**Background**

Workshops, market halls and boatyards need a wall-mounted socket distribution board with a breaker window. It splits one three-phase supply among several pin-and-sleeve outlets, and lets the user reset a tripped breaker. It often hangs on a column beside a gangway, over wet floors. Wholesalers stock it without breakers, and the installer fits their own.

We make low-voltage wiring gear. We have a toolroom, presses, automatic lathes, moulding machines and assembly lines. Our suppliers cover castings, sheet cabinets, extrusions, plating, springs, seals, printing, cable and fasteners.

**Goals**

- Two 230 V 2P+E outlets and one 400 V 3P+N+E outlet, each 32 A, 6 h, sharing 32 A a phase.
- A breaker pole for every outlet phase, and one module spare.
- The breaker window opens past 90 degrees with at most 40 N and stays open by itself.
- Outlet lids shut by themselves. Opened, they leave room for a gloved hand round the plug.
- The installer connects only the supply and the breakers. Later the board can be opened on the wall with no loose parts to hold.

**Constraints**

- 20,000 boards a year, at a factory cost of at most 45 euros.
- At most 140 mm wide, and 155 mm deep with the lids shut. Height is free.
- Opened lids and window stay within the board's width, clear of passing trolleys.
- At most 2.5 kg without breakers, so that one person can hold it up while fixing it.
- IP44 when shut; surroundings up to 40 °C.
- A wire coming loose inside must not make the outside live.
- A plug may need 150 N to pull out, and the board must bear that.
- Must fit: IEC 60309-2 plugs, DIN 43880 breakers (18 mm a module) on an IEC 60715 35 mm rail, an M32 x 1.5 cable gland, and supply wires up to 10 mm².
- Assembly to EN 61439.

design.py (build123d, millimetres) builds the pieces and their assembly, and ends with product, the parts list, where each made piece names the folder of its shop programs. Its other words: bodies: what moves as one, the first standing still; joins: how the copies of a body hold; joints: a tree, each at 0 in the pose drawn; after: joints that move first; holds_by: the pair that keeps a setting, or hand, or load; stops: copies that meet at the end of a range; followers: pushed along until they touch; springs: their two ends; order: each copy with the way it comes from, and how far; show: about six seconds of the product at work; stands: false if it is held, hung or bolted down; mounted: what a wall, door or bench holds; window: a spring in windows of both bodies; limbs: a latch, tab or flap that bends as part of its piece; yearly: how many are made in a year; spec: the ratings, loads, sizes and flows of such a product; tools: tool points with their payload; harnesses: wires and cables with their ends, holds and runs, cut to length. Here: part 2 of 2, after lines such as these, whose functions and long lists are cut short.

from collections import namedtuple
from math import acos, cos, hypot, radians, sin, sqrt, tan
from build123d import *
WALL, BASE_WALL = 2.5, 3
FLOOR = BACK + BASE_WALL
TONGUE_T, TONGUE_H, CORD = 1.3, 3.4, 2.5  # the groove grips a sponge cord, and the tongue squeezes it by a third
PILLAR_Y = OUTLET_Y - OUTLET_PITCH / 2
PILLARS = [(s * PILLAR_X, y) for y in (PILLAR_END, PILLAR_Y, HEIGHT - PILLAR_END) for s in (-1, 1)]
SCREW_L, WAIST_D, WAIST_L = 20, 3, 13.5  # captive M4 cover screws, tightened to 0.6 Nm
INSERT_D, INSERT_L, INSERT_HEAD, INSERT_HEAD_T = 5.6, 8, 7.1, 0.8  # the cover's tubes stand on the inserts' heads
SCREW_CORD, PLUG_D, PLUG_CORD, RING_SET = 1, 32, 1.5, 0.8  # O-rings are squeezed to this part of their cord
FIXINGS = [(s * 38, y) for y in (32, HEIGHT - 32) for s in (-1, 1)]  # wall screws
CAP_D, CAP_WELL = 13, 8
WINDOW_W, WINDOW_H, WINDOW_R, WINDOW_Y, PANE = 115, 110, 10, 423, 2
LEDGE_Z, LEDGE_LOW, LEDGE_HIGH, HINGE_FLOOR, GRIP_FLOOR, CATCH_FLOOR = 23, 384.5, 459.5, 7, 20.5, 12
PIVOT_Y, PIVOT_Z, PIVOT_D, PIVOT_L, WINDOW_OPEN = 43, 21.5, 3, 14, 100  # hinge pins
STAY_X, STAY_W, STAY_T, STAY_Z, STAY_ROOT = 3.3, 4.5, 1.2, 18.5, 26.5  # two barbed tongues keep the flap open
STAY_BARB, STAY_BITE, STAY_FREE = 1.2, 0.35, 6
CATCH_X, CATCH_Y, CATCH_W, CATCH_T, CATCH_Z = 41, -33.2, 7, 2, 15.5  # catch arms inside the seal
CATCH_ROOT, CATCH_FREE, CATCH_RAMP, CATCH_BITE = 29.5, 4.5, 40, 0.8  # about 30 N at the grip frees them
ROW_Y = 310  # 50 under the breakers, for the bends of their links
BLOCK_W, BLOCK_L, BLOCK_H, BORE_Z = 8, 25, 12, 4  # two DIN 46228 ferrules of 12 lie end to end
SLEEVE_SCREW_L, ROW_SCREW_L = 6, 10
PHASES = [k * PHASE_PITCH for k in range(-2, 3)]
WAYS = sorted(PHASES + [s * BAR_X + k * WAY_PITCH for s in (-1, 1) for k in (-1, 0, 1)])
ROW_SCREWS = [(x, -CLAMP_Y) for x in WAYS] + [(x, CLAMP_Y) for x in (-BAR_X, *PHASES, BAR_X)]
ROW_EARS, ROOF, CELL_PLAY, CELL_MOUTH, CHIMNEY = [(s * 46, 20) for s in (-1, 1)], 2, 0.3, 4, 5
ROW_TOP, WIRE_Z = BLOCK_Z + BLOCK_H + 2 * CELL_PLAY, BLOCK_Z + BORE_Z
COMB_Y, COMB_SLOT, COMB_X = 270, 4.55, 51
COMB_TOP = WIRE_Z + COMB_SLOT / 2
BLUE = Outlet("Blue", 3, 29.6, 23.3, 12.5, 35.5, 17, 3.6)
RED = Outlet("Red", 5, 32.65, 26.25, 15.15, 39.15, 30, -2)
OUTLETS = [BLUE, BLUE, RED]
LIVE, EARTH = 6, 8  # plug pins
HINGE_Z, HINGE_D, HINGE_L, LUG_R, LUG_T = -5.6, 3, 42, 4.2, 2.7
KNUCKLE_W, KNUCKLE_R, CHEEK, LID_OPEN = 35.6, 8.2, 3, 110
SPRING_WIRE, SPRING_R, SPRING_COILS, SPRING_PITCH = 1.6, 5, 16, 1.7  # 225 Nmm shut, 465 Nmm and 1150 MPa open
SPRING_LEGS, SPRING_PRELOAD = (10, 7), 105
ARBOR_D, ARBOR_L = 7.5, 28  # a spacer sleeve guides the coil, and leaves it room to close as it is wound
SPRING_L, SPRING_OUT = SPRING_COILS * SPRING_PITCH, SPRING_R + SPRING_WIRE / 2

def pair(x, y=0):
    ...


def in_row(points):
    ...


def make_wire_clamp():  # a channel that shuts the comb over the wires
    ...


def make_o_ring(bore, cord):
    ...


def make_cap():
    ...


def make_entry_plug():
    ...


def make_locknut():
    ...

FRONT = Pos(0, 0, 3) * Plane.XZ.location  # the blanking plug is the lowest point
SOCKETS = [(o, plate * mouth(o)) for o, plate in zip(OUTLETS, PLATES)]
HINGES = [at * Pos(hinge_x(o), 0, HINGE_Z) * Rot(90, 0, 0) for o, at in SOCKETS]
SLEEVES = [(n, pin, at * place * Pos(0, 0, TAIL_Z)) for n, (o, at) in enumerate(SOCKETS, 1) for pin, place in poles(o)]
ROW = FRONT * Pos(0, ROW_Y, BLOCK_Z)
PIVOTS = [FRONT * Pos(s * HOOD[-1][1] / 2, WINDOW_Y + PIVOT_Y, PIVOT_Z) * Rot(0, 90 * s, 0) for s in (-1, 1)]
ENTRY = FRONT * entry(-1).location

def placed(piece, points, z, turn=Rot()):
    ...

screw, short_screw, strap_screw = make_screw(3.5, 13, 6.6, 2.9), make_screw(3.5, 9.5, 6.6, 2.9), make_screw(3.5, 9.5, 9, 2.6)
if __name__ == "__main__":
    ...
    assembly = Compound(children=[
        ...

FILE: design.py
        *placed(screw, in_row(ROW_EARS), ROW_TOP + ROOF),  # Carrier screw
        FRONT * Pos(0, COMB_Y, COMB_TOP) * make_wire_clamp(),  # Wire clamp-1
        *placed(short_screw, pair(COMB_X, COMB_Y), COMB_TOP + ROOF),  # Wire clamp screw
        *placed(make_cap(), FIXINGS, FLOOR + CAP_WELL),  # Cap
        ENTRY * make_entry_plug(),  # Blanking plug-1
        ENTRY * Pos(0, 0, RING_SET * PLUG_CORD / 2) * make_o_ring(PLUG_D, PLUG_CORD),  # Plug seal-1
        ENTRY * Pos(0, 0, -BASE_WALL) * make_locknut(),  # Locknut-1
    ])

GREY, COLOUR = "#cdd1cf plastic", {BLUE: "#07509a plastic", RED: "#cc2a38 plastic"}
OUT, IN = [0, -1, 0], [0, 1, 0]
CONTACTS = [("Live" if pin == LIVE else "Earth", [p for _, p, _ in SLEEVES[:k]].count(pin)) for k, (_, pin, _) in enumerate(SLEEVES, 1)]


def made(name, material, finish, **more):
    return {name: {"folder": name.lower().replace(" ", "_"), "material": material, "finish": finish, **more}}


def thread(male, d, pitch, length, start=0):
    return [{"male": male, "d": d, "pitch": pitch, "from": [0, 0, -start], "to": [0, 0, -length]}]


def copies(name, count, first=1):
    return [f"{name}-{first + k}" for k in range(count)]


def own(n, piece):
    """The copy of a blue or red piece that belongs to outlet n."""
    return f"{OUTLETS[n - 1].name} {piece}-{OUTLETS[:n].count(OUTLETS[n - 1])}"


def point(at, x=0, y=0, z=0):
    return [round(v, 3) for v in (at * Pos(x, y, z)).position]


def way(at, x=0, y=0, z=0):
    return [round(v, 5) for v in (at * Pos(x, y, z)).position - at.position]


def put(names, side=None, travel=30):
    return {"put": [names] if isinstance(names, str) else names, **({"from": side, "travel": travel} if side else {})}


def group(name, *steps):
    return {"group": name, "steps": list(steps)}


def outlet_steps(n, at):
    front, rear = way(at, z=1), way(at, z=-1)
    contacts = [(k, place, *CONTACTS[k - 1]) for k, (m, _, place) in enumerate(SLEEVES, 1) if m == n]
    return [*[group(f"contact {k}", put(f"{kind} sleeve-{i}"), {**put(f"{kind} sleeve spring-{i}"), "in_place": "opened"}) for k, _, kind, i in contacts],
            group(f"outlet {n}", put(own(n, "housing")), put(own(n, "carrier"), front, 55),
                  *[put(f"@contact {k}", rear, 45) for k, *_ in contacts],
                  put(own(n, "retainer"), rear, 55), put(f"Retainer screw-{n}", rear, 65),
                  put(f"Flange gasket-{n}", rear, 55),
                  *[put(f"Sleeve screw-{k}", way(place, x=1), 15) for k, place, *_ in contacts]),  # run in loosely, and tightened on the wires later
            group(f"spring {n}", put(f"Lid spring-{n}"), put(f"Spring arbor-{n}", way(at, y=1))),
            group(f"lid {n}", put(own(n, "lid")), put(own(n, "lid seal"), rear), put(f"Label-{n}", front))]


def harness(k, net, x, colour, loop, length):
    """The wire from way x of the terminal row, through the clamped comb and round a service loop to sleeve k."""
    (n, _, sleeve), (kind, i) = SLEEVES[k], CONTACTS[k]
    block = f"Phase terminal-{PHASES.index(x) + 1}" if x in PHASES else f"Terminal bar-{1 + (x > 0)}"
    return {"name": f"Outlet {n} {net}", "after": "Carrier screw-1",
            "ends": {"row": {"on": block, "by": "ferrule", "at": point(ROW, x, -BLOCK_L / 2, BORE_Z), "out": way(ROW, y=-1)},
                     "sleeve": {"on": f"{kind} sleeve-{i}", "by": "ferrule", "at": point(sleeve), "out": way(sleeve, z=-1)}},
            "holds": {"comb": {"by": "Base-1", "at": point(FRONT, x, COMB_Y, WIRE_Z), "along": way(ROW, y=-1)}},
            "runs": [{"via": ["row", ROW_Y - BLOCK_L / 2 - COMB_Y - 5, "comb", length, *[point(FRONT, *p) for p in loop], "sleeve"], "dressed": True}],
            "wires": [[net, "row.1", "sleeve.1", f"6 mm2 flex XLPE {colour}", 0 if net == "PE" else 32]]}


# One 90 C wire (H07Z-K) a sleeve: net, way, colour, loop, free length; all stay slack while the cover hangs on its straps, earth most
WIRES = [
    ("PE", WAYS[2], "green-yellow", [(-24, PILLAR_Y, -83), (-25, 145, -78), (3, 144, -73), (4, 255, -64)], 290),
    ("L1", WAYS[7], "brown", [(16, PILLAR_Y, -80), (25, 168, -79), (-39, 170, -72), (-26, 245, -67)], 270),
    ("N", WAYS[8], "blue", [(22, PILLAR_Y, -79), (36, 161, -71), (-23, 172, -61), (-33, 268, -62)], 295),
    ("PE", WAYS[1], "green-yellow", [(-29, PILLAR_Y, -79), (-33, 100, -79), (-2, 100, -58)], 280),
    ("L2", WAYS[6], "brown", [(4, PILLAR_Y, -83), (15, 110, -83), (-20, 110, -64)], 255),
    ("N", WAYS[9], "blue", [(28, PILLAR_Y, -82), (36, 116, -80), (10, 119, -64), (10, 189, -59)], 275),
    ("PE", WAYS[0], "green-yellow", [(-34, PILLAR_Y, -83), (-42, 100, -82), (-46, 31, -64), (-10, 30, -42)], 325),
    ("L1", WAYS[5], "brown", [(-2, PILLAR_Y, -83), (6, 33, -83), (-19, 30, -68)], 305),
    ("L2", WAYS[4], "black", [(-8, PILLAR_Y, -83), (-10, 48, -82), (-34, 40, -60)], 290),
    ("L3", WAYS[3], "grey", [(-16, PILLAR_Y, -83), (-18, 60, -82), (-39, 56, -58)], 275),
    ("N", WAYS[10], "blue", [(32, PILLAR_Y, -76), (46, 110, -83), (42, 53, -82), (-8, 56, -72)], 315),
]
NUMBERED = [(n, o, at) for n, (o, at) in enumerate(SOCKETS, 1)]
CATCHES = {"left catch": -CATCH_X, "right catch": CATCH_X}

product = {
    "name": "Socket distribution board with breaker window",
    "yearly": 20000,
    "pieces": {
        **made("Base", "PC-ABS V0", GREY),
        **made("Cover", "PC-ABS V0", GREY),
        **made("Cover strap", "rubber PU", "grey rubber"),
        **made("Window", "PC", "#55584f smoked clear plastic"),
        **made("Window gasket", "foam", "dark grey foam"),  # all flat seals are closed-cell EPDM sponge
        **made("Socket plate", "PC-ABS V0", GREY),
        **made("Plate gasket", "foam", "black foam"),
        **made("Flange gasket", "foam", "black foam"),
        **{name: entry for o in (BLUE, RED) for name, entry in {
            **made(f"{o.name} housing", "PA6 V0", COLOUR[o]),
            **made(f"{o.name} lid", "PA6 V0", COLOUR[o]),
            **made(f"{o.name} lid seal", "foam", "black foam"),
            **made(f"{o.name} carrier", "PA6 V0", COLOUR[o]),
            **made(f"{o.name} retainer", "PA6 V0", "dark grey plastic")}.items()},
        **made("Live sleeve", "brass C360", "nickel"),
        **made("Earth sleeve", "brass C360", "nickel"),
        **made("Live sleeve spring", "stainless spring steel 301", "stainless steel", flexible=True),
        **made("Earth sleeve spring", "stainless spring steel 301", "stainless steel", flexible=True),
        **made("Lid spring", "stainless spring steel 301", "stainless steel"),
        **made("Label", "PET", "white plastic"),
        **made("DIN rail", "galvanised steel DX51D", "zinc steel"),
        **made("Phase terminal", "brass C360", "nickel"),
        **made("Terminal bar", "brass C360", "nickel"),
        **made("Terminal carrier", "PA6 V0", "dark grey plastic"),
        **made("Wire clamp", "PA6 V0", "dark grey plastic"),
        "Insert": {"bought": f"headed heat-set insert M4 x {INSERT_L}, brass", "material": "brass C360", "finish": "brass", "threads": thread(False, 4, 0.7, INSERT_L)},
        "Cover screw": {"bought": f"captive cheese head screw M4 x {SCREW_L}, waisted, stainless A2", "material": "stainless steel 304", "finish": "stainless steel", "threads": thread(True, 4, 0.7, SCREW_L, WAIST_L)},
        "Strap screw": {"bought": "collar head tapping screw DIN 968 ST3.5 x 9.5", "material": "steel", "finish": "zinc steel", "threads": thread(True, 3.5, -1.3, 9.5)},
        "Flange screw": {"bought": "TAPPING 3.5x13", "material": "stainless steel 304", "finish": "stainless steel"},
        "Plate screw": {"bought": "TAPPING 3.5x9.5"},
        "Retainer screw": {"bought": "TAPPING 3.5x13"},
        "Carrier screw": {"bought": "TAPPING 3.5x13"},
        "Wire clamp screw": {"bought": "TAPPING 3.5x9.5"},
        "Rail screw": {"bought": "TAPPING 4.2x13"},
        "Sleeve screw": {"bought": f"ISO4026 M4x{SLEEVE_SCREW_L}", "finish": "zinc steel"},
        "Terminal screw": {"bought": f"ISO4026 M4x{ROW_SCREW_L}", "finish": "zinc steel"},
        "Lid pin": {"bought": f"knurled hinge pin {HINGE_D} x {HINGE_L}, stainless", "material": "stainless steel 303", "finish": "stainless steel"},
        "Spring arbor": {"bought": f"spacer sleeve {ARBOR_D} x 3.2 x {ARBOR_L}, polyamide", "material": "PA6", "finish": "black plastic"},
        "Window pin": {"bought": f"knurled hinge pin {PIVOT_D} x {PIVOT_L}, stainless", "material": "stainless steel 303", "finish": "stainless steel"},
        "Cover gasket": {"bought": f"closed-cell EPDM sponge cord {CORD} mm, cut to length, ends bonded", "material": "foam", "finish": "dark grey foam", "grams": 3},
        "Screw seal": {"bought": f"ORING {WAIST_D}x{SCREW_CORD}", "material": "rubber EPDM"},
        "Plug seal": {"bought": f"ORING {PLUG_D}x{PLUG_CORD}", "material": "rubber EPDM"},
        "Cap": {"bought": f"soft ribbed sealing cap for a {CAP_D} mm well", "material": "TPE", "finish": "black plastic", "grams": 0.6},
        "Blanking plug": {"bought": "blanking plug M32x1.5, polyamide", "material": "PA6", "finish": GREY, "grams": 8, "threads": thread(True, 32, 1.5, 11)},
        "Locknut": {"bought": "locknut M32x1.5, polyamide", "material": "PA6", "finish": GREY, "grams": 5, "threads": thread(False, 32, 1.5, 7)},
    },
    "bodies": {
        "box": ["Base-1"],
        "window": ["Window-1"],
        **{f"lid {n}": [own(n, "lid"), own(n, "lid seal"), f"Label-{n}"] for n, *_ in NUMBERED},
    },
    "joins": [
        ["Cover gasket-1", "Cover-1", "press"],  # rolled in dry; the groove is 0.25 narrower
        ["Window gasket-1", "Cover-1", "glue"],  # self-adhesive
        *[[name, "Base-1", "press"] for name in copies("Insert", len(PILLARS))],  # melted in with a hot tip
        *[[name, "Base-1", "press"] for name in copies("Cap", len(FIXINGS))],
        *[[name, "Cover-1", "press"] for name in copies("Window pin", 2)],
        *[[f"{kind} sleeve spring-{i}", f"{kind} sleeve-{i}", "snap"] for kind, i in CONTACTS],  # opened over a cone, it closes in its groove
        *[[f"Lid pin-{n}", own(n, "housing"), "press"] for n, *_ in NUMBERED],
        *[[f"Flange gasket-{n}", own(n, "housing"), "glue"] for n, *_ in NUMBERED],  # self-adhesive
        *[[name, own(n, "lid"), "glue"] for n, *_ in NUMBERED for name in (own(n, "lid seal"), f"Label-{n}")],  # self-adhesive
    ],
    "joints": [
        {"name": "window", "type": "hinge", "on": "box", "moves": "window", "at": point(FRONT, 0, WINDOW_Y + PIVOT_Y, PIVOT_Z), "axis": [-1, 0, 0],
         "range": [0, WINDOW_OPEN], "after": dict.fromkeys(CATCHES, CATCH_FREE), "holds_by": ["Window-1", "Cover-1"]},  # no finger presses the catches: their ramps bend them as the flap is pulled or pushed
        *[{"name": f"lid {n}", "type": "hinge", "on": "box", "moves": f"lid {n}", "at": point(at), "axis": way(at, z=1), "range": [0, LID_OPEN]} for n, at in enumerate(HINGES, 1)],
    ],
    "limbs": [{"name": name, "of": "Window-1", "at": point(FRONT, x, WINDOW_Y + CATCH_Y + CATCH_T / 2, CATCH_ROOT), "axis": [1, 0, 0], "range": [0, CATCH_FREE],
               "box": [[x - CATCH_W, CATCH_Y - 1, CATCH_FLOOR], [x + CATCH_W, CATCH_Y + CATCH_T + 1, CATCH_ROOT]]} for name, x in CATCHES.items()]
    + [{"name": "stay", "of": "Window-1", "at": point(FRONT, 0, WINDOW_Y + (WINDOW_H - STAY_T) / 2, STAY_ROOT), "axis": [-1, 0, 0], "range": [0, STAY_FREE],
        "box": [[-STAY_X - STAY_W, WINDOW_H / 2 - 2, CATCH_FLOOR], [STAY_X + STAY_W, WINDOW_H / 2 + 2, STAY_ROOT]]}],
    "followers": [{"joint": "stay", "between": ["stay", "Cover-1"], "toward": -1}],
    "stops": [
        {"joint": "window", "at": WINDOW_OPEN, "between": ["Window-1", "Cover-1"]},
        *[{"joint": f"lid {n}", "at": LID_OPEN, "between": [own(n, "lid"), own(n, "housing")]} for n, *_ in NUMBERED],
    ],
    "springs": [{"copy": f"Lid spring-{n}", "from": ["box", point(at, SPRING_R, -SPRING_LEGS[0], -SPRING_L / 2)],
                 "to": [f"lid {n}", point(at, SPRING_R, SPRING_LEGS[1], SPRING_L / 2)]} for n, at in enumerate(HINGES, 1)],
    "harnesses": [harness(k, *wire) for k, wire in enumerate(WIRES)],  # the sleeves take their wires before the outlets go into the cover
    "order": [
        *[step for n, _, at in NUMBERED for step in outlet_steps(n, at)],
        group("front", put("Cover-1"), put("Cover gasket-1", IN),
              put(copies("Cover screw", len(PILLARS)), OUT, 70), put(copies("Screw seal", len(PILLARS)), IN),
              put(["Window gasket-1", *copies("Plate gasket", 3)], OUT), put(copies("Socket plate", 3), OUT), put(copies("Plate screw", 12), IN),
              put(copies("Cover strap", 2), IN), put(copies("Strap screw", 2), IN),
              put("Window-1", OUT), *[put(f"Window pin-{k}", way(at, z=1)) for k, at in enumerate(PIVOTS, 1)],
              *[put(f"@outlet {n}", way(at, z=1), 70) for n, _, at in NUMBERED], put(copies("Flange screw", 12), OUT, 60),
              # The lids are pinned to the loose outlets, and held open for the flange screws
              *[step for n, _, at in NUMBERED for step in (put(f"@spring {n}", way(at, z=1)), put(f"@lid {n}", way(at, z=1)), put(f"Lid pin-{n}", [0, 0, -1], 45))]),
        group("plug", put("Blanking plug-1"), put("Plug seal-1", way(ENTRY, z=-1))),
        group("row", put("Terminal carrier-1"), put([*copies("Phase terminal", len(PHASES)), *copies("Terminal bar", 2)], way(ROW, y=-1)),
              put(copies("Terminal screw", len(ROW_SCREWS)), OUT)),  # they stay loose until their wires are in
        put("Base-1"),
        put([*copies("Insert", len(PILLARS)), *copies("Cap", len(FIXINGS)), "Locknut-1"], OUT, 80),  # the caps come loose, and go in after the wall screws
        put("@plug", way(ENTRY, z=1)),
        put("DIN rail-1", OUT, 80),
        put("@row", OUT, 80),
        put([*copies("Rail screw", 2), *copies("Carrier screw", 2)], OUT, 80),
        put("Wire clamp-1", OUT, 80),
        put(copies("Wire clamp screw", 2), OUT, 80),
        put(copies("Strap screw", 2, 3), OUT),  # driven through the straps while the front lies open beside the base
        put("@front", OUT, 60),
    ],
    "show": [
        {"move": dict.fromkeys(CATCHES, CATCH_FREE), "seconds": 0.3},
        {"move": {"window": WINDOW_OPEN}, "seconds": 1.2},
        {"move": {"lid 1": 105, "lid 2": 105, "lid 3": 105}, "seconds": 1.8},
        {"move": {"lid 1": 0, "lid 2": 0, "lid 3": 0}, "seconds": 1.2},
        {"move": {"window": 0}, "seconds": 1.2},
        {"move": dict.fromkeys(CATCHES, 0), "seconds": 0.3},
    ],
    "stands": False,
    "mounted": ["Base-1"],
    "spec": {
        "volts": 400, "amps": 32, "hz": 50, "ka": 6, "bil_kv": 4, "watts_lost": 22, "ip": "IP44", "grams": 2110,  # loss and 6 kA with the installer's breakers; IP44 with the window shut
        "swap": {"pull": OUT, "grip": "Cover-1", "release": "six cover screws", "live": False, "tools": True},
        "loads": [{"on": "Red carrier-1", "newtons": 150, "way": way(SOCKETS[2][1], z=1)}],  # a plug is pulled out
        "mates": [*[[own(n, "housing"), f"CEE 32 {o.poles} socket", point(at), way(at, z=1)] for n, o, at in NUMBERED],
                  ["DIN rail-1", "DIN rail"], ["Base-1", "gland hole M32", point(ENTRY), way(ENTRY, z=1)]],
    },
}
